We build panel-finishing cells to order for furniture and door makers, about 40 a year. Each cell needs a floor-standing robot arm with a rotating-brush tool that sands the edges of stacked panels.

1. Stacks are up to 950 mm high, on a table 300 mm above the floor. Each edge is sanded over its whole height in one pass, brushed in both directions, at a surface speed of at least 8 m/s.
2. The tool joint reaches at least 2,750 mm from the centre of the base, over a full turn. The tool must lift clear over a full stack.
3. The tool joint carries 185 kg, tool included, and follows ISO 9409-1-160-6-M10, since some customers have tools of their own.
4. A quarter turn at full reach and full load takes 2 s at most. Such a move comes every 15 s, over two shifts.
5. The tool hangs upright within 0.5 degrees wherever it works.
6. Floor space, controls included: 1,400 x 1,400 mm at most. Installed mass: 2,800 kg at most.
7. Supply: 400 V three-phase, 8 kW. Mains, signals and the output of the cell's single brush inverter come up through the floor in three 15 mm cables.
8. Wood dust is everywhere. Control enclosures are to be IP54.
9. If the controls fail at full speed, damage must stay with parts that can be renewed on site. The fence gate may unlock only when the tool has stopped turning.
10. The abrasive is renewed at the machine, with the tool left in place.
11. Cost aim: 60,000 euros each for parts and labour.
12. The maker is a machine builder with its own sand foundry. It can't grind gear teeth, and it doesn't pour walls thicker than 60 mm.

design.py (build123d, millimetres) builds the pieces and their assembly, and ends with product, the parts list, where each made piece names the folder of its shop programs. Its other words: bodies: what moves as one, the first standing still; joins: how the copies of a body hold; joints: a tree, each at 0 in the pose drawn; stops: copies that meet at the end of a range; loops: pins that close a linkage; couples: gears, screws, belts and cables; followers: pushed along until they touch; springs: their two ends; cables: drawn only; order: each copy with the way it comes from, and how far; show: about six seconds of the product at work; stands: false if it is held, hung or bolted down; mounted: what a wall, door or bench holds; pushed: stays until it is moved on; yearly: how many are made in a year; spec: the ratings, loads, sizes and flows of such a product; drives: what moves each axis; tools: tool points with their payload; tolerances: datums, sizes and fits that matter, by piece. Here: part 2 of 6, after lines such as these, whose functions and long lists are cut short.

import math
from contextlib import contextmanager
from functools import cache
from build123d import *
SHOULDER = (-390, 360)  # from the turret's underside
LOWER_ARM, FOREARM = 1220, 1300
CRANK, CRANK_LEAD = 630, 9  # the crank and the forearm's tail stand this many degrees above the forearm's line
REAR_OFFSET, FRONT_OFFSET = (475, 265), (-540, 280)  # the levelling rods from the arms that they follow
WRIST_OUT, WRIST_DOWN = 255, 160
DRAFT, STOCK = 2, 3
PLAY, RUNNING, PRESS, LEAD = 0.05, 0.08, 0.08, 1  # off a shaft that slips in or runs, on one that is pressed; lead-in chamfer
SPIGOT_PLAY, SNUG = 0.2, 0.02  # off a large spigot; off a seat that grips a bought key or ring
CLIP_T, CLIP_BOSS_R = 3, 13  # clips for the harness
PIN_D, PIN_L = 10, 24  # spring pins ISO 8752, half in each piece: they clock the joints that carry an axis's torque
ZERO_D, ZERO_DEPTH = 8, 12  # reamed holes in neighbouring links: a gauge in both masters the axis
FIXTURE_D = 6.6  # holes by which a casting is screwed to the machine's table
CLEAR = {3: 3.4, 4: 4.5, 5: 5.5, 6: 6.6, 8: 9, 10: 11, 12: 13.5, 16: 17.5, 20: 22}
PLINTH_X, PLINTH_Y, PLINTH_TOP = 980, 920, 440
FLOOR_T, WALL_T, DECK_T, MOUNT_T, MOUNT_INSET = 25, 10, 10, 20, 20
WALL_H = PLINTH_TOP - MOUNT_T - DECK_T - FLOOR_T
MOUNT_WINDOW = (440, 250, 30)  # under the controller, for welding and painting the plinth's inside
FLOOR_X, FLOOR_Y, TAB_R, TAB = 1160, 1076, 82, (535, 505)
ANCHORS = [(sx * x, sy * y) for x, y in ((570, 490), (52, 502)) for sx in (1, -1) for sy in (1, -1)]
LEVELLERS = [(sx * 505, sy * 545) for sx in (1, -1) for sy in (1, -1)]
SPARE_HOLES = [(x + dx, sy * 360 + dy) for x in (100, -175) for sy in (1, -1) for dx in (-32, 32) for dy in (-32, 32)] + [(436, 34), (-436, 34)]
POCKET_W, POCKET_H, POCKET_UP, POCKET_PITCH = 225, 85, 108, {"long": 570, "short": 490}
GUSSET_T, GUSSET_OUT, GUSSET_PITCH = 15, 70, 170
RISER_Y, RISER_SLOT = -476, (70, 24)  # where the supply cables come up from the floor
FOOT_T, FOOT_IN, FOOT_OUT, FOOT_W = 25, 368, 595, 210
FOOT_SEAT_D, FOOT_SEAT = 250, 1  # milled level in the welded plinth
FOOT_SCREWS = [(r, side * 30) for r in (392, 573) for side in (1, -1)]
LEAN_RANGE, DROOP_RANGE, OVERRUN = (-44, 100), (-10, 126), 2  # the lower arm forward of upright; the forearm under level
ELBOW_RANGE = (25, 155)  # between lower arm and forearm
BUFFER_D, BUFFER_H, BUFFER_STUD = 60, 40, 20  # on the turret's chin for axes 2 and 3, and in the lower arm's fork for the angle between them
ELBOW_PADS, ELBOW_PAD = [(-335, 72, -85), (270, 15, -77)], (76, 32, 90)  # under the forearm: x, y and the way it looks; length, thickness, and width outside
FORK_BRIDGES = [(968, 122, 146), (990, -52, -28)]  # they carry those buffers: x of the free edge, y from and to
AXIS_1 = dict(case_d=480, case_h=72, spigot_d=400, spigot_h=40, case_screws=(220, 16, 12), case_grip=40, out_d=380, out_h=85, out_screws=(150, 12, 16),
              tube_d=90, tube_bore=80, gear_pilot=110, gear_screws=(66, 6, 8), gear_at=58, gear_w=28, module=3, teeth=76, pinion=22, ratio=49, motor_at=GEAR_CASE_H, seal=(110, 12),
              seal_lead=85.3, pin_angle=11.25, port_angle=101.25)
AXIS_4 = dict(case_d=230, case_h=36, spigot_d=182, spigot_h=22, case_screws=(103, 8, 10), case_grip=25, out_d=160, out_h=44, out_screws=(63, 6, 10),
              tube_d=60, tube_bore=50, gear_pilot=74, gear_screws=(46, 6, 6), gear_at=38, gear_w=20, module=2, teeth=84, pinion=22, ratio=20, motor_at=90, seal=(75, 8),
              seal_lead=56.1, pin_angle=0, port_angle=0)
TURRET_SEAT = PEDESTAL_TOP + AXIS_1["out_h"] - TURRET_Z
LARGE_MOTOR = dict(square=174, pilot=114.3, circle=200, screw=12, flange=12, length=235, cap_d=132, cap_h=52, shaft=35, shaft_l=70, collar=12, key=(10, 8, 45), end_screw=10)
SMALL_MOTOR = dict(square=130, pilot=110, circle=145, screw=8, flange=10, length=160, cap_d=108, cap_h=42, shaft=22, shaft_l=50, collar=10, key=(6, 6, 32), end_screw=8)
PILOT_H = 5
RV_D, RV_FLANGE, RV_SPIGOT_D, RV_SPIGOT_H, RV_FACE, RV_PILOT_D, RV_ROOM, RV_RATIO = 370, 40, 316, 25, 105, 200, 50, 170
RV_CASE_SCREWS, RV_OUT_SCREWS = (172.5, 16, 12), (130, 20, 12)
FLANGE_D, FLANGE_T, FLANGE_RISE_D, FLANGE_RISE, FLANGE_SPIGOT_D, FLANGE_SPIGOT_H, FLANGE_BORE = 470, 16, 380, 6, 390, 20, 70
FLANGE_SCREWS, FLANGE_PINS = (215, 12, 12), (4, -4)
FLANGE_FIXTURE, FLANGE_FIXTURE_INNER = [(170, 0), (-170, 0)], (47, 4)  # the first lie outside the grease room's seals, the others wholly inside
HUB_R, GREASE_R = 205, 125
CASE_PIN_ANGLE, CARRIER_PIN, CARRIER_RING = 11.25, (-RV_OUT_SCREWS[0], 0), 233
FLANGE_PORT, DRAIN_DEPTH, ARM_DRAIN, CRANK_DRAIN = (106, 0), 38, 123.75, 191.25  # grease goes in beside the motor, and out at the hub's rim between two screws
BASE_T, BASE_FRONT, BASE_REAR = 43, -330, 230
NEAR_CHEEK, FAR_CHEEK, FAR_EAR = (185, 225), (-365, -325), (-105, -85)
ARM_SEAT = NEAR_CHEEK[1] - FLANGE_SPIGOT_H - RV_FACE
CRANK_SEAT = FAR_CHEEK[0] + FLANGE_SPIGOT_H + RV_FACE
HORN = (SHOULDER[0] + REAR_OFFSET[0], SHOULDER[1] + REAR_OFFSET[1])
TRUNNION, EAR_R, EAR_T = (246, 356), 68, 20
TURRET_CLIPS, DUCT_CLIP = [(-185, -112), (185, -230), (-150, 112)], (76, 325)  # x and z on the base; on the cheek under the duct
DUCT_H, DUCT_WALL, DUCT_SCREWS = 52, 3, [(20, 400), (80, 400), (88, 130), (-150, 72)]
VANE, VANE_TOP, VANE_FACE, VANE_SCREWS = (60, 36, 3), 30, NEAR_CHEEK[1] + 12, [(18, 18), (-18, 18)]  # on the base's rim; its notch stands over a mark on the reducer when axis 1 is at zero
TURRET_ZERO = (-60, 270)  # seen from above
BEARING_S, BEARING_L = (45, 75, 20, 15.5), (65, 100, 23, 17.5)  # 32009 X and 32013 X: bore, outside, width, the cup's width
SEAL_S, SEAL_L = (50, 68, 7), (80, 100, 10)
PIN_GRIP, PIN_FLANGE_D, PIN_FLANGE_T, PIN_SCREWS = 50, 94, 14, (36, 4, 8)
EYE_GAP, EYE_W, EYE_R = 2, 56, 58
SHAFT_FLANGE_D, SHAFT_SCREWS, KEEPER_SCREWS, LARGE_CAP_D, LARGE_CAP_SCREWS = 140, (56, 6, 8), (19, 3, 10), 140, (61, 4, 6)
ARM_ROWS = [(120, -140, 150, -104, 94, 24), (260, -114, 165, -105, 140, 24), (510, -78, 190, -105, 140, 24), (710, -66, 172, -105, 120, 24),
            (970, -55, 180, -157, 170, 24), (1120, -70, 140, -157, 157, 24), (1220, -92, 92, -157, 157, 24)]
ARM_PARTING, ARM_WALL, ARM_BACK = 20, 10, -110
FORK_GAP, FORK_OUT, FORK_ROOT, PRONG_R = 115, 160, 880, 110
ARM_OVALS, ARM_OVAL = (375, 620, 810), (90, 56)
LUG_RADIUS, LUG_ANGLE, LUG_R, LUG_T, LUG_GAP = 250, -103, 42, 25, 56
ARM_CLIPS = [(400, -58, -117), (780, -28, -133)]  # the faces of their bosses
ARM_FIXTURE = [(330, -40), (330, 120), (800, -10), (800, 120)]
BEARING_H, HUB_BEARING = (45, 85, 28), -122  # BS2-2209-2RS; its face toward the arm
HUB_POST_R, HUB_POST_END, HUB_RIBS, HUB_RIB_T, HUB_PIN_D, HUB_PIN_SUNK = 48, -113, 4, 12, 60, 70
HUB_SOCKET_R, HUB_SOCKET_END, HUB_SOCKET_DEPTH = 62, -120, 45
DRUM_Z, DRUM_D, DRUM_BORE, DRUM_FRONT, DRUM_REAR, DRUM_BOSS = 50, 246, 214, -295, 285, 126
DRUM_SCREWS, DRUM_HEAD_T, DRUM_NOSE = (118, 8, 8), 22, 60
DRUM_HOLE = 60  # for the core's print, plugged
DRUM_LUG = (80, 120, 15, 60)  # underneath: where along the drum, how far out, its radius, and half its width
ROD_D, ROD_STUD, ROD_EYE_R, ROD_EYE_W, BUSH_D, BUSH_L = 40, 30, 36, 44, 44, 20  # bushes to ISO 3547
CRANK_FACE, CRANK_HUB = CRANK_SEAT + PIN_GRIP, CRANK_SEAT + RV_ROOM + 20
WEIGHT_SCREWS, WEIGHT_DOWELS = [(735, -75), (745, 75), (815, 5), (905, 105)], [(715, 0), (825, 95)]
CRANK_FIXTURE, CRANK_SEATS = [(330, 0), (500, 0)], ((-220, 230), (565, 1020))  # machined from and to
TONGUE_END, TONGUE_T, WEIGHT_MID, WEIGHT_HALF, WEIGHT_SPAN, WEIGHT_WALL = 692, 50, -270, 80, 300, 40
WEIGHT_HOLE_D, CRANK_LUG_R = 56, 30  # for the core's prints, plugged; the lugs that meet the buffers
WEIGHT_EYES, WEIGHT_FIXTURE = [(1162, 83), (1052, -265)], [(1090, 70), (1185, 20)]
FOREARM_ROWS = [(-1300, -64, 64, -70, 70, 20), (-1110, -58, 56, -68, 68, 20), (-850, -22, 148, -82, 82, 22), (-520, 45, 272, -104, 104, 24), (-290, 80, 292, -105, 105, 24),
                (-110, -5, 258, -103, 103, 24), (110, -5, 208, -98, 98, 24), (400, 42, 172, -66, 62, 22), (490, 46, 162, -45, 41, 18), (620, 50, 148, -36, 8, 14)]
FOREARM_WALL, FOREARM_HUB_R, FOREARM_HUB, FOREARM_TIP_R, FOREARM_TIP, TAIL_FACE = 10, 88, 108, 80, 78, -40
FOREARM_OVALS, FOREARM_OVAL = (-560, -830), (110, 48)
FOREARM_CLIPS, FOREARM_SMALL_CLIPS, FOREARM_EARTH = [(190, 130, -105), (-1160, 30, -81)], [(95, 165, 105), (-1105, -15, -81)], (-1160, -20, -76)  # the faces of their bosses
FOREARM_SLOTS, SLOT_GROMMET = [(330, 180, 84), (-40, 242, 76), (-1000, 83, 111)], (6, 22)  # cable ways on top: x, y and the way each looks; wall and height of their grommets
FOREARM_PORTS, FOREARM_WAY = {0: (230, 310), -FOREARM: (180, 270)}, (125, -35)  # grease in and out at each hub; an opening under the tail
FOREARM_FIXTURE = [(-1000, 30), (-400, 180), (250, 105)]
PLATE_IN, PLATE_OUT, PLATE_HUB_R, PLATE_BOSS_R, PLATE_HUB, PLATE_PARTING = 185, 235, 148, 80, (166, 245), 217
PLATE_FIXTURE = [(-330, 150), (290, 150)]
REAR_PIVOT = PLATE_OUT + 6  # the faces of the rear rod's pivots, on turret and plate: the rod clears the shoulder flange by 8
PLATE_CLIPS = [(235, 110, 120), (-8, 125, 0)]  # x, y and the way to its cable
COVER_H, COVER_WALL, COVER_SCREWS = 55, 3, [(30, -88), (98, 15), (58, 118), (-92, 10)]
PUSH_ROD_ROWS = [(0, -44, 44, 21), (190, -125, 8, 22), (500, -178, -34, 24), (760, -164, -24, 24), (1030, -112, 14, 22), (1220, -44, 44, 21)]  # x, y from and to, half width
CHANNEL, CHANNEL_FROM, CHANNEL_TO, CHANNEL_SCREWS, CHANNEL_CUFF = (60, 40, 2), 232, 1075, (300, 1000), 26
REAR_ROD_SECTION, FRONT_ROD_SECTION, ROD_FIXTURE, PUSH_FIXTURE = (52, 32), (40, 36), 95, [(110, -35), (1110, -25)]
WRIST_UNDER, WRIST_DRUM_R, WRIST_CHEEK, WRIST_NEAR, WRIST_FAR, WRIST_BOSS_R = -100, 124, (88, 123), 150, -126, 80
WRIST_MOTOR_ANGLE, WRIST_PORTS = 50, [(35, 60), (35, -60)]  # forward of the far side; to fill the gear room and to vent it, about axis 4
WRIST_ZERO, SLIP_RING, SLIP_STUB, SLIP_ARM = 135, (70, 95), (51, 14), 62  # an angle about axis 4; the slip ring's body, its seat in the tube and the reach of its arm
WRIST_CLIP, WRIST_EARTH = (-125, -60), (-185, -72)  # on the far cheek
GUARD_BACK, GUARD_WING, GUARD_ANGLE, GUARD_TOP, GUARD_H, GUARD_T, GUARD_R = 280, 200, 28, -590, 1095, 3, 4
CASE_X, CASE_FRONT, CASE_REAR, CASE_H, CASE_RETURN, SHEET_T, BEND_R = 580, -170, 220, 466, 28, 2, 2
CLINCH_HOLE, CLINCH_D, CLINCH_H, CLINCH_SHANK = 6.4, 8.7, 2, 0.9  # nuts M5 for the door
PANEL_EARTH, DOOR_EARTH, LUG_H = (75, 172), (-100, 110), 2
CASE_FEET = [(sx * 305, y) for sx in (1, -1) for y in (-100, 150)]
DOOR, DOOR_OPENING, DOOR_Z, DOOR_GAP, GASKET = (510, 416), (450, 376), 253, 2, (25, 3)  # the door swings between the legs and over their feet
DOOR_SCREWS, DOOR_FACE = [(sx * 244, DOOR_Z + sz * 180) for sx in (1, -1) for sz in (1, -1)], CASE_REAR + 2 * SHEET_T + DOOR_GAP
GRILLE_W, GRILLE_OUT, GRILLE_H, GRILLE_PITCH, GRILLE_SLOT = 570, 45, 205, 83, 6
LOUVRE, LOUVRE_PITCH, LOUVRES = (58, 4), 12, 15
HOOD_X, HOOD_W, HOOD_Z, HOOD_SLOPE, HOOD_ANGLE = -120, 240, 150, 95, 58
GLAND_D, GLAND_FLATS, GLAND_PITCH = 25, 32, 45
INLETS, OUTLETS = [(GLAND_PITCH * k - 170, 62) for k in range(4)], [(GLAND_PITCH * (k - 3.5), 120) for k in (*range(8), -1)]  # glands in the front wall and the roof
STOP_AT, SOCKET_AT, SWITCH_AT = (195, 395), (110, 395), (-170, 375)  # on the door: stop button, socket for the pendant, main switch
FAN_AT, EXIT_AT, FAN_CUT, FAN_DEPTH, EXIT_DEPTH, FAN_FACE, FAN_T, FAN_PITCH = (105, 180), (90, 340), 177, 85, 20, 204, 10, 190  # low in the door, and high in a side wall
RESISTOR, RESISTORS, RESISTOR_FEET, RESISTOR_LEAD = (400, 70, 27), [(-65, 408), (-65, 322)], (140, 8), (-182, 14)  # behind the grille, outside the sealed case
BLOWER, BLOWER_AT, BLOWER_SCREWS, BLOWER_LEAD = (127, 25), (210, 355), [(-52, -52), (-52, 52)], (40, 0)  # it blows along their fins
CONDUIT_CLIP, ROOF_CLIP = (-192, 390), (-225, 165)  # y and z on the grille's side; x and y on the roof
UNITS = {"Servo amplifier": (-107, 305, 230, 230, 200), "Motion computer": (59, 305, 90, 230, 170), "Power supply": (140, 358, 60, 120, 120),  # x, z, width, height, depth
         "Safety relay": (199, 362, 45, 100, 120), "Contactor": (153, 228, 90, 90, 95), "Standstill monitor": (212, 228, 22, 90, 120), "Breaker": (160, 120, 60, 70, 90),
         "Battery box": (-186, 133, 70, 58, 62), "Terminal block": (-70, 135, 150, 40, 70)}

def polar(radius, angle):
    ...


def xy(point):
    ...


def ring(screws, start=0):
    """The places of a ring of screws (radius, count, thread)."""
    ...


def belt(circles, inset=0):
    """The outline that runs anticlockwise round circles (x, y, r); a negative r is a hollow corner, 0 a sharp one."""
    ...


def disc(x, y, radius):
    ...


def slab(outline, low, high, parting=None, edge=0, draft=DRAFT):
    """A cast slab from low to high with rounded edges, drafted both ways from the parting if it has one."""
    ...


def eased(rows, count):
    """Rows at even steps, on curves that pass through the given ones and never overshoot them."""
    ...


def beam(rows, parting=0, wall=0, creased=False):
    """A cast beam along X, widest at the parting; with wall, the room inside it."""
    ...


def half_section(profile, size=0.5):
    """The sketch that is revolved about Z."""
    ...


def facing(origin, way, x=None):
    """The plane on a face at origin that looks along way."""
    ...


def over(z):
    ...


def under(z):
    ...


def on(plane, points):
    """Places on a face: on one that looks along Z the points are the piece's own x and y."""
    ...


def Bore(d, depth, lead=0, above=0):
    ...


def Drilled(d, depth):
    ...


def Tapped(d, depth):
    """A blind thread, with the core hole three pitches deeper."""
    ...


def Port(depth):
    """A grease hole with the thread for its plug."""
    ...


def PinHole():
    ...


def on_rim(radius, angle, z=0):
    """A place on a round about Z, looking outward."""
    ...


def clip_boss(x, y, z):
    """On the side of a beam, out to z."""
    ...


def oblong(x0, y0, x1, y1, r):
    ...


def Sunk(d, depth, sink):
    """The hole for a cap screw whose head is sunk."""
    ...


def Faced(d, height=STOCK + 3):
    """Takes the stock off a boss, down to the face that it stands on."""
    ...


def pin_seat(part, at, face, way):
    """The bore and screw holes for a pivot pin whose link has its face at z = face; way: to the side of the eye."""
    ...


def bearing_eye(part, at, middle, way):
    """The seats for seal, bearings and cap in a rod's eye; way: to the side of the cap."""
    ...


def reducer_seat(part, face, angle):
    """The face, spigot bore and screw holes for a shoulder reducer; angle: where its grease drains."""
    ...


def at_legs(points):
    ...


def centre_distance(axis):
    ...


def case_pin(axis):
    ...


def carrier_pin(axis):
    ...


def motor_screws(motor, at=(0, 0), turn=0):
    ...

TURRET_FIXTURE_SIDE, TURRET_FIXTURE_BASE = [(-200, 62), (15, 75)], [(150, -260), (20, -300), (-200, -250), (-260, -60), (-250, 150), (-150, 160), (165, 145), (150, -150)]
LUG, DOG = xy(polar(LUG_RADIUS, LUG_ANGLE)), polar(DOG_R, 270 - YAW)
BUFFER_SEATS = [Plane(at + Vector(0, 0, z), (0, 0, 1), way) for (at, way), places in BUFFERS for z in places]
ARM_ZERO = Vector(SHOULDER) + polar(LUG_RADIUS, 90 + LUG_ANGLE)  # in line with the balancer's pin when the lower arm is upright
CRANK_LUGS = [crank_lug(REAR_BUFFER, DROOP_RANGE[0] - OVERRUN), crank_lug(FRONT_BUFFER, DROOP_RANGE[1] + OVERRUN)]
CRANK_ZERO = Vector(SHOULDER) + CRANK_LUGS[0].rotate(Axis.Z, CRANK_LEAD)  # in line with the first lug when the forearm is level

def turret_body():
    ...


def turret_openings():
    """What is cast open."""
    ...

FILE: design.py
def make_turret():
    base, underside = facing((0, BASE_T, 0), (0, 1, 0), (1, 0, 0)), facing((0, 0, 0), (0, -1, 0), (1, 0, 0))
    with BuildPart() as turret:
        add(turret_body())
        add(turret_openings(), mode=Mode.SUBTRACT)
        for face in (over(NEAR_CHEEK[1]), under(FAR_CHEEK[0])):
            with on(face, [SHOULDER]):
                Faced(FLANGE_D + 2)
                Bore(FLANGE_SPIGOT_D, 40, LEAD)
            with on(face, [Vector(SHOULDER) + Vector(p) for p in ring(FLANGE_SCREWS, 15)]):
                Tapped(FLANGE_SCREWS[2], 23)
            with on(face, [Vector(SHOULDER) + polar(FLANGE_SCREWS[0] * face.z_dir.Z, angle) for angle in FLANGE_PINS]):
                PinHole()
        for face, at in ((over(NEAR_CHEEK[1]), ARM_ZERO), (under(FAR_CHEEK[0]), CRANK_ZERO)):
            with on(face, [at]):
                Bore(ZERO_D, NEAR_CHEEK[1] - NEAR_CHEEK[0])
        with Locations(*BUFFER_SEATS):
            Tapped(12, BUFFER_STUD + 3)
        with on(over(VANE_FACE), VANE_SCREWS):
            Tapped(5, 10)
        for face in (over(NEAR_CHEEK[0] + EAR_T), under(FAR_EAR[0])):
            with on(face, [TRUNNION]):
                Faced(PIN_FLANGE_D + (4 if face.z_dir.Z > 0 else 18), 25)
                Bore(SEAL_S[0], EAR_T, LEAD)
            with on(face, [Vector(TRUNNION) + Vector(p) for p in ring(PIN_SCREWS, 45)]):
                Tapped(PIN_SCREWS[2], 17)
        with on(over(NEAR_CHEEK[1]), DUCT_SCREWS):
            Tapped(6, 14)
        with on(over(NEAR_CHEEK[1]), [DUCT_CLIP]):
            Tapped(5, 10)
        with on(over(NEAR_CHEEK[1]), TURRET_FIXTURE_SIDE):
            Bore(FIXTURE_D, NEAR_CHEEK[1] - FAR_CHEEK[0])
        with on(underside, [(0, 0)]):
            Bore(AXIS_1["out_d"], TURRET_SEAT, LEAD)
        with on(underside.offset(-TURRET_SEAT), [(0, 0)]):
            Bore(AXIS_1["tube_d"] + 2, BASE_T)
        with on(underside.offset(-TURRET_SEAT), [carrier_pin(AXIS_1)]):
            PinHole()
        with on(base, [TURRET_ZERO]):
            Bore(ZERO_D, BASE_T)
        with on(base, ring(AXIS_1["out_screws"], 15)):
            Bore(CLEAR[16], BASE_T)
        with on(base, [(x, -z) for x, z in TURRET_CLIPS]):
            Tapped(6, 15)
        with on(underside, TURRET_FIXTURE_BASE):
            Bore(FIXTURE_D, BASE_T)
    return pin_seat(turret.part, HORN, REAR_PIVOT, 1)


def make_zero_vane():
    width, height, thickness = VANE
    with BuildPart() as vane:
        with BuildSketch():
            with Locations((0, VANE_TOP - height / 2)):
                RectangleRounded(width, height, 4)
            with Locations((0, VANE_TOP - height)):
                SlotOverall(24, 4, rotation=90, mode=Mode.SUBTRACT)
            with Locations(*VANE_SCREWS):
                Circle(CLEAR[5] / 2, mode=Mode.SUBTRACT)
        extrude(amount=thickness)
    return vane.part


@cache
def shoulder_flange_body():
    """z = 0 on the cheek, +z to the motor."""
    with BuildPart() as flange:
        add(slab(disc(0, 0, FLANGE_D / 2), -STOCK, FLANGE_T, -STOCK, 4))
        add(slab(disc(0, 0, FLANGE_RISE_D / 2), FLANGE_T - 1, FLANGE_T + FLANGE_RISE, FLANGE_T - 1, 3, 10))
        add(slab(disc(0, 0, 119), FLANGE_T, FLANGE_T + FLANGE_RISE + STOCK, FLANGE_T))
        add(slab(disc(0, 0, FLANGE_SPIGOT_D / 2 + 4), -FLANGE_SPIGOT_H - STOCK, -STOCK, -STOCK))
        add(slab(disc(0, 0, RV_PILOT_D / 2 + 4), -FLANGE_SPIGOT_H - 6, -FLANGE_SPIGOT_H, -FLANGE_SPIGOT_H))
    return flange.part


def make_shoulder_flange():
    top, pilot, spigot = FLANGE_T + FLANGE_RISE, (RV_PILOT_D - PLAY) / 2, (FLANGE_SPIGOT_D - SPIGOT_PLAY) / 2
    with BuildPart() as flange:
        add(shoulder_flange_body())
        split(bisect_by=over(top), keep=Keep.BOTTOM)
        revolve(half_section([(pilot - LEAD, -FLANGE_SPIGOT_H - 6), (pilot - LEAD, -40), (260, -40), (260, 0), (spigot, 0), (spigot, LEAD - FLANGE_SPIGOT_H), (spigot - LEAD, -FLANGE_SPIGOT_H),
                              (pilot, -FLANGE_SPIGOT_H), (pilot, LEAD - FLANGE_SPIGOT_H - 6)], 0), Axis.Z, mode=Mode.SUBTRACT)
        with on(over(top), [(0, 0)]):
            Bore(LARGE_MOTOR["pilot"], PILOT_H + 2, LEAD)
            Bore(FLANGE_BORE, 60)
        with on(over(top), motor_screws(LARGE_MOTOR)):
            Tapped(12, 21)
        with on(over(top), ring(RV_OUT_SCREWS, 9)):
            Sunk(12, 50, 12)
        with on(over(FLANGE_T), ring(FLANGE_SCREWS, 15)):
            Sunk(12, FLANGE_T, 6)
        with on(over(FLANGE_T), [polar(FLANGE_SCREWS[0], angle) for angle in FLANGE_PINS]):
            Bore(PIN_D, FLANGE_T)
        with on(under(-FLANGE_SPIGOT_H), [CARRIER_PIN]):
            PinHole()
        with on(over(top), [FLANGE_PORT]):
            Port(50)
        with on(over(top), FLANGE_FIXTURE + ring(FLANGE_FIXTURE_INNER)):
            Bore(FIXTURE_D, 50)
    return flange.part


# ======== Lower arm
def fork_gap(wall=0):
    return extrude(Plane((0, 400, 0), (1, 0, 0), (0, -1, 0)) * belt([(FORK_ROOT + FORK_GAP, 0, FORK_GAP + wall), (LOWER_ARM + 200, 0, FORK_GAP + wall)]), 800, mode=Mode.PRIVATE)


def lug_gap():
    with BuildPart() as gap:
        add(slab(disc(*xy(polar(LUG_RADIUS - 20, LUG_ANGLE)), 125), DRUM_Z - LUG_GAP / 2, DRUM_Z + LUG_GAP / 2))
        add(slab(disc(0, 0, HUB_R + 3), 0, 120), mode=Mode.SUBTRACT)
    return gap.part


def elbow_buffer(pad, angle):
    """The seat, on the lower arm, of the buffer that meets a pad of the forearm at that angle between them."""
    x, y, normal = pad
    return Plane(Vector(LOWER_ARM, 0) + (Vector(x, y) + polar(BUFFER_H, normal)).rotate(Axis.Z, -angle), (0, 0, 1), -polar(1, normal - angle))


ELBOW_BUFFERS = [elbow_buffer(pad, angle) for pad, angle in zip(ELBOW_PADS, (ELBOW_RANGE[0] - OVERRUN, ELBOW_RANGE[1] + OVERRUN))]


def fork_bridges():
    """Across the root of the fork, each with the boss for a buffer."""
    bridges = []
    for (end, low, high), seat, root in zip(FORK_BRIDGES, ELBOW_BUFFERS, (30, 52)):
        with BuildPart() as bridge:
            extrude(oblong(FORK_ROOT - 6, low, end, high, 6), FORK_GAP + 4, both=True)
            extrude(seat * disc(0, 0, BUFFER_D / 2 + 3), -root)
            add(fork_gap(ARM_WALL / 2), mode=Mode.INTERSECT)
        bridges.append(bridge.part)
    return bridges


@cache
def lower_arm_body():
    lug = belt([(*LUG, LUG_R), (*xy(polar(HUB_R - 20, LUG_ANGLE + 17)), 12), (*xy(polar(HUB_R - 20, LUG_ANGLE - 17)), 12)])
    floor = ARM_SEAT - RV_ROOM - 20
    with BuildPart() as arm:
        add(beam(ARM_ROWS, ARM_PARTING, creased=True))
        add(slab(disc(0, 0, HUB_R), ARM_BACK, ARM_SEAT + STOCK, ARM_PARTING, 3))
        add(slab(disc(LOWER_ARM, 0, PRONG_R), -FORK_OUT - STOCK, FORK_OUT + STOCK, ARM_PARTING, 3))
        for clip in ARM_CLIPS:
            add(clip_boss(*clip))
        add(slab(lug, DRUM_Z - LUG_GAP / 2 - LUG_T, ARM_SEAT - 1, ARM_PARTING, 3))
        add(slab(disc(0, 0, RV_SPIGOT_D / 2 - 4), ARM_SEAT - RV_ROOM, ARM_SEAT + 50, ARM_SEAT + 50, 6, 1.5), mode=Mode.SUBTRACT)
        add(slab(disc(0, 0, HUB_R + 4), ARM_SEAT + STOCK, ARM_SEAT + 50, ARM_SEAT + 50), mode=Mode.SUBTRACT)
        add(slab(disc(0, 0, HUB_R - 22), ARM_BACK - 1, floor, ARM_BACK - 1, 20, 3), mode=Mode.SUBTRACT)
        add(slab(disc(0, 0, HUB_POST_R + 4), HUB_POST_END - STOCK, floor + 2, floor + 2, 3, 1.5))
        with BuildSketch(Plane.XZ):
            Polygon((0, floor + 2), (0, HUB_POST_END + 20), (HUB_POST_R, HUB_POST_END + 20), (HUB_R - 30, floor - 25), (HUB_R - 30, floor + 2), align=None)
        rib = extrude(amount=HUB_RIB_T / 2, both=True, mode=Mode.PRIVATE)
        with PolarLocations(0, HUB_RIBS):
            add(rib)
        add(slab(disc(0, 0, HUB_PIN_D / 2 - STOCK), HUB_POST_END - STOCK - 1, floor - 4, HUB_POST_END - STOCK - 1, 6, 1), mode=Mode.SUBTRACT)
    return arm.part


@cache
def lower_arm_room():
    with BuildPart() as room:
        add(beam([*ARM_ROWS[:5], (1075, -66, 152, -157, 161, 24)], ARM_PARTING, ARM_WALL, creased=True))
        revolve(half_section([(0, -200), (HUB_R - 4, -200), (HUB_R - 4, 70), (HUB_R + 14, 96), (HUB_R + 14, 200), (0, 200)], 0), Axis.Z, mode=Mode.SUBTRACT)
        add(fork_gap(ARM_WALL), mode=Mode.SUBTRACT)
        with BuildSketch(Plane.XZ):
            with Locations(*[(x, ARM_PARTING) for x in ARM_OVALS]):
                SlotOverall(*ARM_OVAL)
        extrude(amount=260, both=True)
    return room.part


def make_lower_arm():
    lug_face = under(DRUM_Z - LUG_GAP / 2 - LUG_T)
    with BuildPart() as arm:
        add(lower_arm_body())
        for room in (lower_arm_room(), fork_gap(), lug_gap()):
            add(room, mode=Mode.SUBTRACT)
        add(fork_bridges())
        with Locations(*ELBOW_BUFFERS):
            Tapped(12, BUFFER_STUD + 3)
        with on(under(HUB_POST_END), [(0, 0)]):
            Faced(2 * HUB_POST_R + 8)
            Bore(HUB_PIN_D, HUB_PIN_SUNK + 2, LEAD)
        for face in (over(FORK_OUT), under(-FORK_OUT)):
            with on(face, [(LOWER_ARM, 0)]):
                Faced(2 * PRONG_R + 2)
                Bore(SEAL_L[0], FORK_OUT, LEAD)
        with on(under(-FORK_OUT), [(LOWER_ARM + x, y) for x, y in ring(SHAFT_SCREWS)]):
            Tapped(SHAFT_SCREWS[2], 17)
        with on(over(ARM_SEAT - 1), [LUG]):
            Bore(ROD_D, 2 * LUG_T + LUG_GAP, LEAD)
        with on(lug_face, [Vector(LUG) + polar(30, LUG_ANGLE + a) for a in (90, -90)]):
            Tapped(6, 14)
        for x, y, z in ARM_CLIPS:
            with on(under(z), [(x, y)]):
                Tapped(6, 15)
        with on(over(200), ARM_FIXTURE):
            Bore(FIXTURE_D, 400)
    return reducer_seat(arm.part, over(ARM_SEAT), ARM_DRAIN)


# ======== Crank, counterweight and push rod
SEAM = [(800, -130), (1032, 156)]  # where the crank's tail meets the counterweight


@cache
def crank_body():
    outline = belt([(0, 0, HUB_R - 6), (420, -700, -600), (758, -102, 26), (988, 134, 15), (640, 720, -620)])
    with BuildPart() as crank:
        add(slab(outline, CRANK_SEAT - STOCK, CRANK_FACE, CRANK_SEAT - STOCK, 10))
        add(slab(belt([(262, -82, 24), (520, -42, 24), (520, 42, 24), (262, 92, 24)]), CRANK_FACE - 30, CRANK_FACE + 1, CRANK_FACE + 1, 8, 6), mode=Mode.SUBTRACT)
        add(slab(disc(0, 0, HUB_R), CRANK_SEAT - STOCK, CRANK_HUB, CRANK_SEAT - STOCK, 10))
        for lug in CRANK_LUGS:
            roots = [(*xy((lug.normalized() * (HUB_R - 25)).rotate(Axis.Z, angle)), 12) for angle in (11, -11)]
            add(slab(belt([(*xy(lug), CRANK_LUG_R), *roots]), CRANK_SEAT - STOCK, CRANK_HUB - 12, CRANK_SEAT - STOCK, 4))
        add(slab(disc(0, 0, HUB_SOCKET_R), CRANK_HUB - 2, HUB_SOCKET_END, CRANK_HUB - 2, 4))
        add(slab(disc(CRANK, 0, EYE_R + 4), CRANK_FACE - 5, CRANK_FACE + STOCK, CRANK_FACE - 5))
        add(slab(disc(0, 0, RV_SPIGOT_D / 2 - 4), CRANK_SEAT - 10, CRANK_SEAT + RV_ROOM, CRANK_SEAT - 10, 6), mode=Mode.SUBTRACT)
        add(slab(disc(0, 0, BEARING_H[1] / 2 - STOCK), HUB_SOCKET_END - HUB_SOCKET_DEPTH + STOCK, HUB_SOCKET_END + 10, HUB_SOCKET_END + 10), mode=Mode.SUBTRACT)
    return crank.part


def make_crank():
    seat = under(CRANK_SEAT)
    with BuildPart() as crank:
        add(crank_body())
        for x0, x1 in CRANK_SEATS:  # seats of the reducer, and of pin and counterweight
            with Locations(((x0 + x1) / 2, 0, CRANK_SEAT - 5)):
                Box(x1 - x0, 560, 10, mode=Mode.SUBTRACT)
        with on(over(HUB_SOCKET_END), [(0, 0)]):  # the bearing's outer ring slides in it
            Bore(BEARING_H[1], HUB_SOCKET_DEPTH, LEAD)
        with on(seat, WEIGHT_SCREWS):
            Tapped(20, 34)
        with on(seat, WEIGHT_DOWELS):
            Drilled(10, 16)
        with on(seat, CRANK_LUGS[:1]):
            Drilled(ZERO_D, ZERO_DEPTH)
        with on(seat.offset(STOCK), CRANK_FIXTURE):
            Bore(FIXTURE_D, 40)
    return reducer_seat(pin_seat(crank.part, (CRANK, 0), CRANK_FACE, 1), seat, CRANK_DRAIN)


WEIGHT_BLOCK = [(826, -110, 22), (1190, -92, 38), (1202, 108, 34), (1046, 129, 22)]
WEIGHT_HOLES = [facing((1120, 80, WEIGHT_MID), (0, 1, 0)), facing((1160, -10, WEIGHT_MID), (1, 0, 0))]
WEIGHT_ROOT, WEIGHT_TIP = [(1002, -35, 30), (1026, -345, 28), (1086, -350, 28), (1185, -70, 30)], [(1024, -238, 24), (1030, -320, 24), (1068, -330, 24), (1092, -188, 24)]


def weight_lobes(root, tip, span):
    sections = [(-span, tip, 5), (6 - span, tip, 0), (0, root, 0), (span - 6, tip, 0), (span, tip, 5)]
    return Solid.make_loft([Pos(0, 0, WEIGHT_MID + z) * belt(outline, inset).outer_wire() for z, outline, inset in sections], ruled=True)


def tongue_step(wider=0):
    """The outline of the step in which the crank's tail lies."""
    start, end = (Vector(p) for p in SEAM)
    return belt([(660, -170, 10), (*xy(start - (end - start) * 0.15 - Vector(13, 0)), 10), (*xy(end + (end - start) * 0.1 - Vector(13, 0)), 10), (660, 185, 10)], -wider)


@cache
def counterweight_body():
    tongue = belt([(TONGUE_END + 26, -80, 26), (850, -95, 26), (1040, 112, 26), (TONGUE_END + 26, 88, 26)])
    with BuildPart() as weight:
        add(slab(belt(WEIGHT_BLOCK), WEIGHT_MID - WEIGHT_HALF, WEIGHT_MID + WEIGHT_HALF, WEIGHT_MID, 16))
        add(weight_lobes(WEIGHT_ROOT, WEIGHT_TIP, WEIGHT_SPAN))  # a lobe to each side; the near one swings behind the balancer
        add(slab(tongue, CRANK_SEAT - TONGUE_T, CRANK_SEAT + STOCK, WEIGHT_MID, 2))
        add(slab(tongue_step(4), CRANK_SEAT + STOCK, CRANK_SEAT + 60, CRANK_SEAT + 60), mode=Mode.SUBTRACT)
    return weight.part


@cache
def counterweight_room():
    """A solid block would be a wall of over 60, which the foundry doesn't pour."""
    block = [(888, -88, 10), (1174, -76, 12), (1184, 92, 12), (1050, 100, 10)]
    root, tip = [(1026, -60, 10), (1046, -330, 10), (1068, -332, 10), (1165, -80, 10)], [(1042, -228, 8), (1053, -305, 8), (1060, -306, 8), (1080, -200, 8)]
    with BuildPart() as room:
        add(slab(belt(block), WEIGHT_MID - WEIGHT_HALF + WEIGHT_WALL, WEIGHT_MID + WEIGHT_HALF - WEIGHT_WALL, None, 6))
        add(weight_lobes(root, tip, WEIGHT_SPAN - WEIGHT_WALL))
        for hole in WEIGHT_HOLES:
            extrude(hole * disc(0, 0, WEIGHT_HOLE_D / 2), 150)
    return room.part


def make_counterweight():
    with BuildPart() as weight:
        add(counterweight_body())
        add(counterweight_room(), mode=Mode.SUBTRACT)
        add(slab(tongue_step(), CRANK_SEAT, CRANK_SEAT + STOCK), mode=Mode.SUBTRACT)
        with on(over(CRANK_SEAT), WEIGHT_SCREWS):
            Bore(CLEAR[20], TONGUE_T)
        with on(over(CRANK_SEAT), WEIGHT_DOWELS):
            Bore(10, TONGUE_T)
        for z, eye in zip((WEIGHT_HALF, WEIGHT_SPAN), WEIGHT_EYES):  # for lifting eyes M16, DIN 580
            with on(over(WEIGHT_MID + z), [eye]):
                Tapped(16, 28)
        with on(over(WEIGHT_MID + WEIGHT_HALF), WEIGHT_FIXTURE):
            Bore(FIXTURE_D, 2 * WEIGHT_HALF)
    return weight.part


PUSH_LOW, PUSH_HIGH = CRANK_FACE + EYE_GAP + EYE_W / 2, TAIL_FACE - EYE_GAP - EYE_W / 2
PUSH_SKEW, PUSH_LENGTH = math.degrees(math.atan2(PUSH_HIGH - PUSH_LOW, LOWER_ARM)), math.hypot(PUSH_HIGH - PUSH_LOW, LOWER_ARM)


def rod_eye(x, stock=STOCK):
    return slab(disc(x, 0, EYE_R + 1), -EYE_W / 2 - stock, EYE_W / 2 + stock, 0, 2)


def eye_core(x):
    """An eye is cast open; 1 more is left for the push rod's slant."""
    return slab(disc(x, 0, SEAL_S[1] / 2 - STOCK - 1), -EYE_W, EYE_W)


@cache
def push_rod_body():
    """As it lies in the mould."""
    rows = [(x * PUSH_LENGTH / LOWER_ARM, y0, y1, -w, w, 12) for x, y0, y1, w in PUSH_ROD_ROWS]
    with BuildPart() as rod:
        add(beam(eased(rows, 14)))
        add(rod_eye(0, STOCK + 3))
        add(rod_eye(PUSH_LENGTH, STOCK + 3))
        for x in (0, PUSH_LENGTH):
            add(eye_core(x), mode=Mode.SUBTRACT)
    return rod.part


def make_push_rod():
    """X from the crank pin to the tail pin, Y forward; it steps sideways to pass the balancer."""
    body = with_fixture_holes(Rot(0, -PUSH_SKEW, 0) * push_rod_body(), PUSH_FIXTURE)
    return bearing_eye(bearing_eye(body, (0, 0), 0, 1), (LOWER_ARM, 0), PUSH_HIGH - PUSH_LOW, -1)


@cache
def rod_body(length, section):
    depth, width = section
    neck = 160
    outline = belt([(0, 0, EYE_R - 6), (neck, -depth / 2 - 300, -300), (length - neck, -depth / 2 - 300, -300), (length, 0, EYE_R - 6), (length - neck, depth / 2 + 300, -300), (neck, depth / 2 + 300, -300)])
    with BuildPart() as rod:
        add(slab(outline, -width / 2, width / 2, 0, 7))
        add(rod_eye(0))
        add(rod_eye(length))
        for x in (0, length):
            add(eye_core(x), mode=Mode.SUBTRACT)
    return rod.part


def with_fixture_holes(part, points):
    with BuildPart() as rod:
        add(part)
        with on(over(150), points):
            Bore(FIXTURE_D, 200)
    return rod.part


def levelling_rod(length, section, second_cap):
    body = with_fixture_holes(rod_body(length, section), [(ROD_FIXTURE, 0), (length - ROD_FIXTURE, 0)])
    return bearing_eye(bearing_eye(body, (0, 0), 0, 1), (length, 0), 0, second_cap)


def make_rear_rod():
    with BuildPart() as rod:
        add(levelling_rod(LOWER_ARM, REAR_ROD_SECTION, 1))
        with on(over(REAR_ROD_SECTION[1] / 2), [(x, 0) for x in CHANNEL_SCREWS]):
            Tapped(6, 16)
    return rod.part


def make_front_rod():
    """X from the wrist to the elbow plate."""
    return levelling_rod(FOREARM, FRONT_ROD_SECTION, -1)


# ======== Forearm and elbow plate
TAIL = xy(polar(CRANK, CRANK_LEAD))
HUB_STACK, RIB_D = SEAL_L[2] + 3, BEARING_L[1] - 8  # from a hub's face to its bearing; the bore between its cups
HUB_PORTS = [Pos(x, 0) * on_rim(radius + 0.5, angle) for x, radius in ((0, FOREARM_HUB_R), (-FOREARM, FOREARM_TIP_R)) for angle in FOREARM_PORTS[x]]


SLOTS_AT = [Plane((x, y, 0), polar(1, way - 90), polar(1, way)) for x, y, way in FOREARM_SLOTS]

def elbow_pad(x, y, normal):
    length, thickness, _ = ELBOW_PAD
    return Pos(x, y) * Rot(0, 0, normal + 90) * oblong(-length / 2, 0, length / 2, thickness, 5)


@cache
def forearm_body():
    with BuildPart() as arm:
        add(beam(eased(FOREARM_ROWS, 25)))
        add(slab(disc(0, 0, FOREARM_HUB_R), -FOREARM_HUB - STOCK, FOREARM_HUB + STOCK, 0, 2))
        add(slab(disc(-FOREARM, 0, FOREARM_TIP_R), -FOREARM_TIP - STOCK, FOREARM_TIP + STOCK, 0, 2))
        add(slab(disc(*TAIL, EYE_R + 4), TAIL_FACE - STOCK, TAIL_FACE + PIN_GRIP + STOCK, 0, 2))
        for clip in (*FOREARM_CLIPS, *FOREARM_SMALL_CLIPS, FOREARM_EARTH):
            add(clip_boss(*clip))
        for pad in ELBOW_PADS:
            add(slab(elbow_pad(*pad), -ELBOW_PAD[2] / 2, ELBOW_PAD[2] / 2, 0, 2, 1))
    return arm.part


@cache
def forearm_room():
    with BuildPart() as room:
        add(beam(eased(FOREARM_ROWS, 25)[1:-1], 0, FOREARM_WALL))
        add(slab(disc(0, 0, FOREARM_HUB_R - 10), -150, 150), mode=Mode.SUBTRACT)
        with BuildSketch(Plane.XZ.offset(110)):
            with Locations(*[(x, 0) for x in FOREARM_OVALS]):
                SlotOverall(*FOREARM_OVAL)
        extrude(amount=-200)
        for pad in ELBOW_PADS:  # inside, each is a beam from wall to wall
            add(slab(elbow_pad(*pad), -150, 150), mode=Mode.SUBTRACT)
        for slot in SLOTS_AT:
            with BuildSketch(slot.offset(-35)):
                SlotOverall(*FOREARM_OVAL)
            extrude(amount=115)
        with BuildSketch(Plane.XZ.offset(-60)):
            with Locations((FOREARM_WAY[0], FOREARM_WAY[1] / 2)):
                SlotOverall(FOREARM_OVAL[0] - 40, FOREARM_OVAL[1])
        extrude(amount=150)
        for x in (0, -FOREARM):  # the hubs are cast open
            add(slab(disc(x, 0, RIB_D / 2 - STOCK), -150, 150))
    return room.part


def make_forearm():
    with BuildPart() as arm:
        add(forearm_body())
        add(forearm_room(), mode=Mode.SUBTRACT)
        for x, half, radius in ((0, FOREARM_HUB, FOREARM_HUB_R), (-FOREARM, FOREARM_TIP, FOREARM_TIP_R)):
            for face in (over(half), under(-half)):
                with on(face, [(x, 0)]):
                    Faced(2 * radius + 2)
                    Bore(BEARING_L[1], HUB_STACK + BEARING_L[2], LEAD)
                    Bore(RIB_D, half)
        with Locations(*HUB_PORTS):
            Port(FOREARM_HUB_R - RIB_D / 2 + 4)
        for x, y, z in FOREARM_CLIPS:
            with on(under(z), [(x, y)]):
                Tapped(6, 15)
        for x, y, z in (*FOREARM_SMALL_CLIPS, FOREARM_EARTH):
            with on(over(z) if z > 0 else under(z), [(x, y)]):
                Tapped(5, 10)
        with on(over(150), FOREARM_FIXTURE):
            Bore(FIXTURE_D, 300)
    return pin_seat(arm.part, TAIL, TAIL_FACE, -1)


@cache
def elbow_plate_body():
    """Level, about the elbow."""
    outline = [(0, 0, PLATE_HUB_R), (*REAR_OFFSET, 66), (0, 335, -180), (*FRONT_OFFSET, 72)]
    with BuildPart() as plate:
        add(slab(belt(outline), PLATE_IN, PLATE_OUT, PLATE_PARTING, 6))
        add(slab(belt(outline, 22), PLATE_IN - 1, PLATE_PARTING - 6, PLATE_IN - 1, 5, 4), mode=Mode.SUBTRACT)
        for pocket in ([(-440, 222, 30), (-150, -20, 22), (-150, 135, 22)], [(385, 215, 30), (165, 135, 22), (165, 10, 22)]):
            add(slab(belt(pocket), PLATE_PARTING + 5, PLATE_OUT + 1, PLATE_OUT + 1, 5, 8), mode=Mode.SUBTRACT)
        add(slab(disc(0, 0, PLATE_BOSS_R), PLATE_HUB[0] - STOCK, PLATE_HUB[1] + STOCK, PLATE_PARTING, 2))
        add(slab(disc(*REAR_OFFSET, 60), PLATE_IN, REAR_PIVOT + STOCK, PLATE_PARTING, 2))
        add(slab(disc(*xy(PLATE_CLIPS[0]), CLIP_BOSS_R), PLATE_PARTING, PLATE_OUT, PLATE_PARTING, 1.5, 5))
        add(slab(disc(*FRONT_OFFSET, 66), PLATE_IN - STOCK, PLATE_OUT + 10, PLATE_PARTING, 2))
        for x, y, bore in ((0, 0, RIB_D), (*FRONT_OFFSET, SEAL_S[0])):  # cast open
            add(slab(disc(x, y, bore / 2 - STOCK), PLATE_HUB[0] - 10, PLATE_HUB[1] + 10), mode=Mode.SUBTRACT)
    return plate.part


def make_elbow_plate():
    with BuildPart() as plate:
        add(elbow_plate_body())
        for face in (over(PLATE_HUB[1]), under(PLATE_HUB[0])):
            with on(face, [(0, 0)]):
                Faced(2 * PLATE_BOSS_R + 2)
                Bore(BEARING_L[1], HUB_STACK + BEARING_L[2], LEAD)
                Bore(RIB_D, 50)
        with on(over(PLATE_HUB[1]), ring(LARGE_CAP_SCREWS, 45)):
            Tapped(LARGE_CAP_SCREWS[2], 14)
        with on(over(PLATE_OUT), COVER_SCREWS):
            Tapped(6, 14)
        with on(over(PLATE_OUT), PLATE_CLIPS):
            Tapped(5, 10)
        with on(over(PLATE_OUT), PLATE_FIXTURE):
            Bore(FIXTURE_D, 50)
    return pin_seat(pin_seat(plate.part, REAR_OFFSET, REAR_PIVOT, 1), FRONT_OFFSET, PLATE_IN, -1)


# ======== Wrist
WRIST_HORN_FACE = PLATE_IN - 2 * EYE_GAP - EYE_W
AXIS_4_SEAT = Plane(Plane((-WRIST_OUT, WRIST_UNDER, 0), (1, 0, 0), (0, -1, 0)).location * Rot(0, 0, 90 - WRIST_MOTOR_ANGLE))  # +z down, the motor toward -x
MOTOR_4 = (-centre_distance(AXIS_4), 0)
WRIST_WINDOW = [(-478, 210, 12), (-358, 25, 12), (-358, 125, 12)]
WRIST_FIXTURE_SIDE, WRIST_FIXTURE_BASE = [(-390, 5), (-84, 45), (-450, 248), (-84, -72)], [(-112, 55), (-112, -55)]


@cache
def wrist_body():
    horn = belt([(0, 0, WRIST_BOSS_R - 2), (-130, 420, -330), (*FRONT_OFFSET, 62), (-335, WRIST_UNDER + 22, 20), (-90, WRIST_UNDER + 22, 20)])
    far = belt([(0, 0, WRIST_BOSS_R - 2), (-215, -35, 20), (-215, WRIST_UNDER + 22, 20), (-90, WRIST_UNDER + 22, 20)])
    top, pad = AXIS_4["motor_at"], SMALL_MOTOR["square"] / 2 - 12
    with BuildPart() as wrist:
        add(slab(horn, *WRIST_CHEEK, WRIST_CHEEK[0] + 8, 6))
        for pocket in ([(-305, -52, 12), (-245, -52, 12), (-245, 72, 12), (-305, 100, 12)], [(-200, -52, 12), (-108, -52, 12), (-108, 52, 12), (-200, 62, 12)]):
            add(slab(belt(pocket), WRIST_CHEEK[1] - 12, WRIST_CHEEK[1] + 1, WRIST_CHEEK[1] + 1, 4, 8), mode=Mode.SUBTRACT)
        add(slab(far, WRIST_FAR + STOCK, -WRIST_CHEEK[0], None, 6))
        add(slab(disc(0, 0, WRIST_BOSS_R - 4), WRIST_CHEEK[0] + 8, WRIST_NEAR + STOCK, WRIST_CHEEK[0] + 8, 2))
        add(slab(disc(0, 0, WRIST_BOSS_R - 8), WRIST_FAR - STOCK, WRIST_FAR + 10))
        add(slab(disc(*FRONT_OFFSET, 57), WRIST_HORN_FACE - PIN_GRIP - STOCK, WRIST_HORN_FACE + STOCK, WRIST_CHEEK[0] + 8, 2))
        add(slab(belt([(-170, WRIST_UNDER + 13, 10), (-100, WRIST_UNDER + 13, 10)]), -WRIST_CHEEK[0] - 10, WRIST_CHEEK[0] + 10))
        with Locations(AXIS_4_SEAT.location):
            add(slab(disc(0, 0, WRIST_DRUM_R - 14), -top - STOCK, -20, None, 5))
            add(slab(disc(0, 0, WRIST_DRUM_R - 5), -40, STOCK, None, 2))
            add(slab(disc(*MOTOR_4, 42), -top, -10, None, 5))
            add(slab(belt([(MOTOR_4[0] + x * pad, y * pad, 14) for x, y in ((-1, -1), (1, -1), (1, 1), (-1, 1))]), -top - STOCK, 26 - top))
    return wrist.part


def wrist_room():
    with BuildPart() as room:
        add(slab(belt(WRIST_WINDOW), WRIST_CHEEK[0] - 5, WRIST_CHEEK[1] + 20))
        add(slab(disc(0, 0, SEAL_L[0] / 2 - STOCK), WRIST_CHEEK[0] - 5, WRIST_NEAR + 10))
        with Locations(AXIS_4_SEAT.location):
            add(slab(disc(0, 0, AXIS_4["spigot_d"] / 2 - 2.5), -64, 30, None, 3))
            add(slab(disc(0, 0, AXIS_4["tube_d"] / 2 + 3), -120, -40))
            add(slab(disc(*MOTOR_4, 28), -120, -24))
    return room.part


def make_wrist():
    motor_face = Plane(AXIS_4_SEAT.location * Pos(0, 0, -AXIS_4["motor_at"]) * Rot(180, 0, 0))
    with BuildPart() as wrist:
        add(wrist_body())
        add(wrist_room(), mode=Mode.SUBTRACT)
        for face in (over(WRIST_NEAR), under(WRIST_FAR)):
            with on(face, [(0, 0)]):
                Faced(2 * WRIST_BOSS_R - 6)
                Bore(SEAL_L[0], 100, LEAD)
        with on(over(WRIST_NEAR), ring(SHAFT_SCREWS)):
            Tapped(SHAFT_SCREWS[2], 17)
        with on(AXIS_4_SEAT, [(0, 0)]):
            Faced(2 * WRIST_DRUM_R)
            Bore(AXIS_4["spigot_d"], AXIS_4["spigot_h"] + 2, LEAD)
        with on(AXIS_4_SEAT, ring(AXIS_4["case_screws"], 22.5)):
            Tapped(10, 23)
        with on(AXIS_4_SEAT, [case_pin(AXIS_4)]):
            PinHole()
        with Locations(AXIS_4_SEAT.location * on_rim(WRIST_DRUM_R - 5, WRIST_ZERO, -15)):
            Drilled(ZERO_D, ZERO_DEPTH)
        with on(motor_face, [(0, 0)]):
            Faced(100)
            Bore(*AXIS_4["seal"], LEAD)
        with on(motor_face, [MOTOR_4]):
            Faced(178)
            Bore(SMALL_MOTOR["pilot"], PILOT_H + 2, LEAD)
        with on(motor_face, motor_screws(SMALL_MOTOR, MOTOR_4)):
            Tapped(8, 17)
        with on(motor_face.offset(STOCK), WRIST_PORTS):
            Port(32)
        with on(motor_face.offset(STOCK), [(SLIP_ARM, 0)]):
            Tapped(6, 16)
        with on(under(WRIST_FAR + STOCK), [WRIST_CLIP, WRIST_EARTH]):
            Tapped(5, 10)
        with on(over(WRIST_NEAR), WRIST_FIXTURE_SIDE):
            Bore(FIXTURE_D, WRIST_NEAR - WRIST_FAR)
        with on(facing((0, WRIST_UNDER, 0), (0, -1, 0), (1, 0, 0)), WRIST_FIXTURE_BASE):
            Bore(FIXTURE_D, 30)
    return pin_seat(wrist.part, FRONT_OFFSET, WRIST_HORN_FACE, 1)


# ======== Balancer drum: its axis is Z here, from the trunnions to the rear; the trunnions lie along X
@cache
def drum_body():
    radius = DRUM_D / 2
    with BuildPart() as drum:
        revolve(half_section([(0, DRUM_FRONT - STOCK - 3), (radius + 4, DRUM_FRONT - STOCK), (radius + 4, DRUM_FRONT + 40), (radius, DRUM_FRONT + 50), (radius, DRUM_REAR - 8), (0, DRUM_REAR)], 0), Axis.Z)
        fillet(drum.edges().filter_by(GeomType.CIRCLE).sort_by(Axis.Z)[-1], 18)
        add(Rot(0, 90, 0) * slab(disc(0, 0, 48), -DRUM_BOSS - STOCK, DRUM_BOSS + STOCK, 0, 2))
        along, out, r, half = DRUM_LUG
        add(Rot(0, 90, 0) * slab(belt([(-along, out - 30, r), (-along, out, r)]), -half, half, 0, 6))
    return drum.part


def drum_room():
    with BuildPart() as room:
        revolve(half_section([(0, DRUM_FRONT - 85), (DRUM_BORE / 2, DRUM_FRONT - 80), (DRUM_BORE / 2, DRUM_REAR - 19, 5), (DRUM_HOLE / 2, DRUM_REAR - 19), (DRUM_HOLE / 2, DRUM_REAR + 60), (0, DRUM_REAR + 62)], 0), Axis.Z)
    return room.part


def make_balancer_drum():
    with BuildPart() as drum:
        add(drum_body())
        add(drum_room(), mode=Mode.SUBTRACT)
        split(bisect_by=over(DRUM_FRONT), keep=Keep.TOP)
        with on(under(DRUM_FRONT), [(0, 0)]):
            Bore(DRUM_BORE + 4, 8, LEAD)
        with on(under(DRUM_FRONT), ring(DRUM_SCREWS, 22.5)):
            Tapped(DRUM_SCREWS[2], 20)
        for way in (1, -1):
            with on(facing((way * DRUM_BOSS, 0, 0), (way, 0, 0)), [(0, 0)]):
                Faced(98)
                Bore(BUSH_D, 40, LEAD)
    return drum.part


# ======== Plinth: flat plates, z = 0 underneath
def plate(sketch, thickness):
    with BuildPart() as part:
        extrude(sketch, thickness, dir=(0, 0, 1))
    return part.part


def floor_plate_outline():
    with BuildSketch() as sketch:
        Rectangle(FLOOR_X, FLOOR_Y)
        with GridLocations(2 * TAB[0], 2 * TAB[1], 2, 2):
            Circle(TAB_R)
        fillet(sketch.vertices().filter_by(lambda v: abs(v.X) == FLOOR_X / 2 or abs(v.Y) == FLOOR_Y / 2), 25)
        RectangleRounded(PLINTH_X - 120, PLINTH_Y - 120, 40, mode=Mode.SUBTRACT)
        with Locations((0, RISER_Y)):
            SlotOverall(*RISER_SLOT, mode=Mode.SUBTRACT)
    return sketch.sketch


def make_floor_plate():
    with BuildPart() as floor:
        extrude(floor_plate_outline(), FLOOR_T)
        with on(over(FLOOR_T), ANCHORS):
            Bore(CLEAR[20], FLOOR_T)
        with on(over(FLOOR_T), LEVELLERS):
            Bore(20, FLOOR_T)
    return floor.part


def make_plinth_wall(which):
    with BuildPart() as wall:
        with BuildSketch():
            Rectangle(PLINTH_X if which == "long" else PLINTH_Y - 2 * WALL_T, WALL_H, align=(Align.CENTER, Align.MIN))
            with Locations((0, POCKET_UP)), GridLocations(POCKET_PITCH[which], 1, 2, 1):
                RectangleRounded(POCKET_W, POCKET_H, 6, mode=Mode.SUBTRACT)
        extrude(amount=WALL_T)
    return wall.part


def make_gusset():
    with BuildPart() as gusset:
        with BuildSketch():
            Polygon((12, 0), (GUSSET_OUT, 0), (GUSSET_OUT, 20), (14, WALL_H - 8), (0, WALL_H - 8), (0, 12), align=None)
        extrude(amount=GUSSET_T)
    return gusset.part


def make_deck():
    with BuildPart() as deck:
        with BuildSketch():
            RectangleRounded(PLINTH_X, PLINTH_Y, 5)
            RectangleRounded(PLINTH_X - 280, PLINTH_Y - 290, 15, mode=Mode.SUBTRACT)
            with Locations(*at_legs(FOOT_SCREWS[2:])):
                Circle(11, mode=Mode.SUBTRACT)
        extrude(amount=DECK_T)
    return deck.part


def mount_plate_outline():
    with BuildSketch() as sketch:
        RectangleRounded(PLINTH_X - 2 * MOUNT_INSET, PLINTH_Y - 2 * MOUNT_INSET, 8)
        with Locations((0, (CASE_FRONT + CASE_REAR) / 2)):
            RectangleRounded(*MOUNT_WINDOW, mode=Mode.SUBTRACT)
    return sketch.sketch


FOOT_SEATS = at_legs([((FOOT_IN + FOOT_OUT) / 2, 0)])


def make_mount_plate():
    with BuildPart() as mount:
        extrude(mount_plate_outline(), MOUNT_T)
        with on(over(MOUNT_T), FOOT_SEATS):
            Bore(FOOT_SEAT_D, FOOT_SEAT)
        for thread, points in ((16, at_legs(FOOT_SCREWS)), (8, CASE_FEET), (10, SPARE_HOLES)):
            with on(over(MOUNT_T), points):
                Bore(thread, MOUNT_T)
    return mount.part


# ======== Bent sheet
def bent(legs, angles, height, thickness=SHEET_T, bend=BEND_R):
    """A strip that starts at the origin along +X and turns left after each flat leg, inside radius bend; its outside is y = 0, and it stands height along Z."""
    at, heading, outside, inside = Vector(), 0, [], []
    for leg, angle in zip(legs, (*angles, 0)):
        end, inward = at + polar(leg, heading), polar(thickness, heading + 90)
        outside.append(Edge.make_line(at, end))
        inside.append(Edge.make_line(at + inward, end + inward))
        centre = end + polar(bend + thickness, heading + 90)
        if angle:
            for edges, radius in ((outside, bend + thickness), (inside, bend)):
                edges.append(Edge.make_three_point_arc(*(centre + polar(radius, heading - 90 + angle * part) for part in (0, 0.5, 1))))
        heading += angle
        at = centre + polar(bend + thickness, heading - 90)
    ends = [Edge.make_line(outside[k] @ t, inside[k] @ t) for k, t in ((0, 0), (-1, 1))]
    return Solid.extrude(Face(Wire(outside + inside + ends)), (0, 0, height))


SETBACK = BEND_R + SHEET_T
CASE_LEGS = (CASE_RETURN - SETBACK, CASE_REAR - CASE_FRONT - 2 * SETBACK, CASE_X - 2 * SETBACK, CASE_REAR - CASE_FRONT - 2 * SETBACK, CASE_RETURN - SETBACK)
GRILLE_LEGS = (GRILLE_OUT - SETBACK, GRILLE_W - 2 * SETBACK, GRILLE_OUT - SETBACK)
SHELL_AT, GRILLE_AT = Pos(CASE_RETURN - CASE_X / 2, CASE_REAR, SHEET_T) * Rot(0, 0, 180), Pos(-GRILLE_W / 2, CASE_FRONT) * Rot(0, 0, -90)
GRILLE_SLOTS = [(k - 2.5) * GRILLE_PITCH for k in range(6)]
HOOD_LEGS, GUARD_LEGS = (25, HOOD_SLOPE), (GUARD_WING, GUARD_BACK, GUARD_WING)
WALL_SCREWS = [(x + side * RESISTOR_FEET[0], z) for x, z in RESISTORS for side in (1, -1)] + [xy(Vector(BLOWER_AT) + Vector(at)) for at in BLOWER_SCREWS]
WALL_WAYS = [(x + RESISTOR_LEAD[0], z) for x, z in RESISTORS] + [xy(Vector(BLOWER_AT) + Vector(BLOWER_LEAD))]
GRILLE_SIDE = Plane((-GRILLE_W / 2, CONDUIT_CLIP[0], CONDUIT_CLIP[1] - (SHEET_T + CASE_H - GRILLE_H)), (0, -1, 0), (-1, 0, 0))
EXIT_WALL = Plane((-CASE_X / 2, *EXIT_AT), (0, -1, 0), (-1, 0, 0))
FAN_SCREWS = [(sx * FAN_PITCH / 2, sz * FAN_PITCH / 2) for sx in (1, -1) for sz in (1, -1)]


def upright(y):
    """A wall's plane, with the piece's x and z; it looks along -y."""
    return Plane((0, y, 0), (1, 0, 0), (0, -1, 0))


# ======== Controller
def make_controller_shell():
    with BuildPart() as shell:
        add(SHELL_AT * bent(CASE_LEGS, (90,) * 4, CASE_H))
        with on(upright(CASE_FRONT), INLETS):
            Bore(GLAND_D + 0.5, SHEET_T)
        with on(upright(CASE_FRONT), WALL_SCREWS):
            Bore(CLEAR[5], SHEET_T)
        with on(upright(CASE_FRONT), WALL_WAYS):
            Bore(RESISTOR_LEAD[1] + 0.5, SHEET_T)
        extrude(EXIT_WALL * filter_cut(), -SHEET_T, mode=Mode.SUBTRACT)
    return shell.part


def filter_cut():
    with BuildSketch() as sketch:
        RectangleRounded(FAN_CUT, FAN_CUT, 6)
        with Locations(*FAN_SCREWS):
            Circle(CLEAR[4] / 2)
    return sketch.sketch


def make_controller_frame():
    """The door's seat."""
    with BuildPart() as frame:
        with BuildSketch():
            with Locations((0, SHEET_T + CASE_H / 2)):
                Rectangle(CASE_X - 2 * SETBACK, CASE_H)
            with Locations((0, DOOR_Z)):
                RectangleRounded(*DOOR_OPENING, 4, mode=Mode.SUBTRACT)
        extrude(amount=SHEET_T)
        with on(over(SHEET_T), DOOR_SCREWS):
            Bore(CLINCH_HOLE, SHEET_T)
    return frame.part


def make_controller_floor():
    with BuildPart() as floor:
        with BuildSketch():
            with Locations((0, (CASE_FRONT + CASE_REAR) / 2)):
                RectangleRounded(CASE_X + 6, CASE_REAR - CASE_FRONT + 6, 3)
            with Locations((0, (CASE_FEET[0][1] + CASE_FEET[1][1]) / 2)):
                RectangleRounded(CASE_X + 60, CASE_FEET[1][1] - CASE_FEET[0][1] + 30, 8)
            with Locations(*CASE_FEET):
                Circle(CLEAR[8] / 2, mode=Mode.SUBTRACT)
        extrude(amount=SHEET_T)
    return floor.part


def make_controller_roof():
    with BuildPart() as roof:
        with BuildSketch():
            with Locations((0, (CASE_FRONT - GRILLE_OUT + CASE_REAR) / 2)):
                RectangleRounded(CASE_X + 6, CASE_REAR - CASE_FRONT + GRILLE_OUT + 6, 4)
            with Locations(*OUTLETS):
                Circle((GLAND_D + 0.5) / 2, mode=Mode.SUBTRACT)
        extrude(amount=SHEET_T)
        with on(over(SHEET_T), [ROOF_CLIP]):
            Bore(CLINCH_HOLE, SHEET_T)
    return roof.part


def make_controller_grille():
    with BuildPart() as grille:
        add(GRILLE_AT * bent(GRILLE_LEGS, (90, 90), GRILLE_H))
        with BuildSketch(upright(CASE_FRONT - GRILLE_OUT)):
            with Locations(*[(x, GRILLE_H / 2) for x in GRILLE_SLOTS]):
                SlotOverall(GRILLE_H - 20, GRILLE_SLOT, rotation=90)
            with Locations((0, GRILLE_H / 2)), GridLocations(GRILLE_PITCH, LOUVRE_PITCH, len(GRILLE_SLOTS) + 1, LOUVRES):
                Rectangle(*LOUVRE)
        extrude(amount=-SHEET_T, mode=Mode.SUBTRACT)
        with Locations(GRILLE_SIDE):
            Bore(CLINCH_HOLE, SHEET_T)
    return grille.part


def make_cable_hood():
    with BuildPart() as hood:
        add(bent(HOOD_LEGS, (HOOD_ANGLE,), HOOD_W))
    return hood.part


def make_hood_cheek():
    """It closes an end of the hood, and lies in the hood's own frame."""
    knee = Vector(HOOD_LEGS[0], SETBACK) + polar(SETBACK, HOOD_ANGLE - 90)
    tip = knee + polar(HOOD_SLOPE, HOOD_ANGLE)
    with BuildPart() as cheek:
        with BuildSketch():
            Polygon((HOOD_LEGS[0] - 6, 0), (tip.X, 0), xy(tip), xy(tip + polar(4, HOOD_ANGLE + 90)), align=None)
        extrude(amount=SHEET_T)
    return cheek.part


def make_controller_door():
    with BuildPart() as door:
        with BuildSketch():
            with Locations((0, DOOR_Z)):
                RectangleRounded(*DOOR, 4)
            with Locations(*DOOR_SCREWS):
                Circle(CLEAR[5] / 2, mode=Mode.SUBTRACT)
            with Locations(STOP_AT, SOCKET_AT, SWITCH_AT):
                Circle(11.25, mode=Mode.SUBTRACT)  # for 22 mm fittings, IEC 60947-5-1
            with Locations(DOOR_EARTH):
                Circle(2.5, mode=Mode.SUBTRACT)
            add(Pos(FAN_AT) * filter_cut(), mode=Mode.SUBTRACT)
        extrude(amount=SHEET_T)
    return door.part


def unit_screws(name):
    x, z, width, height, _ = UNITS[name]
    return [(x + sx * (width / 2 - 12), z + sz * (height / 2 + 8)) for sx, sz in ((1, 1), (-1, -1))]
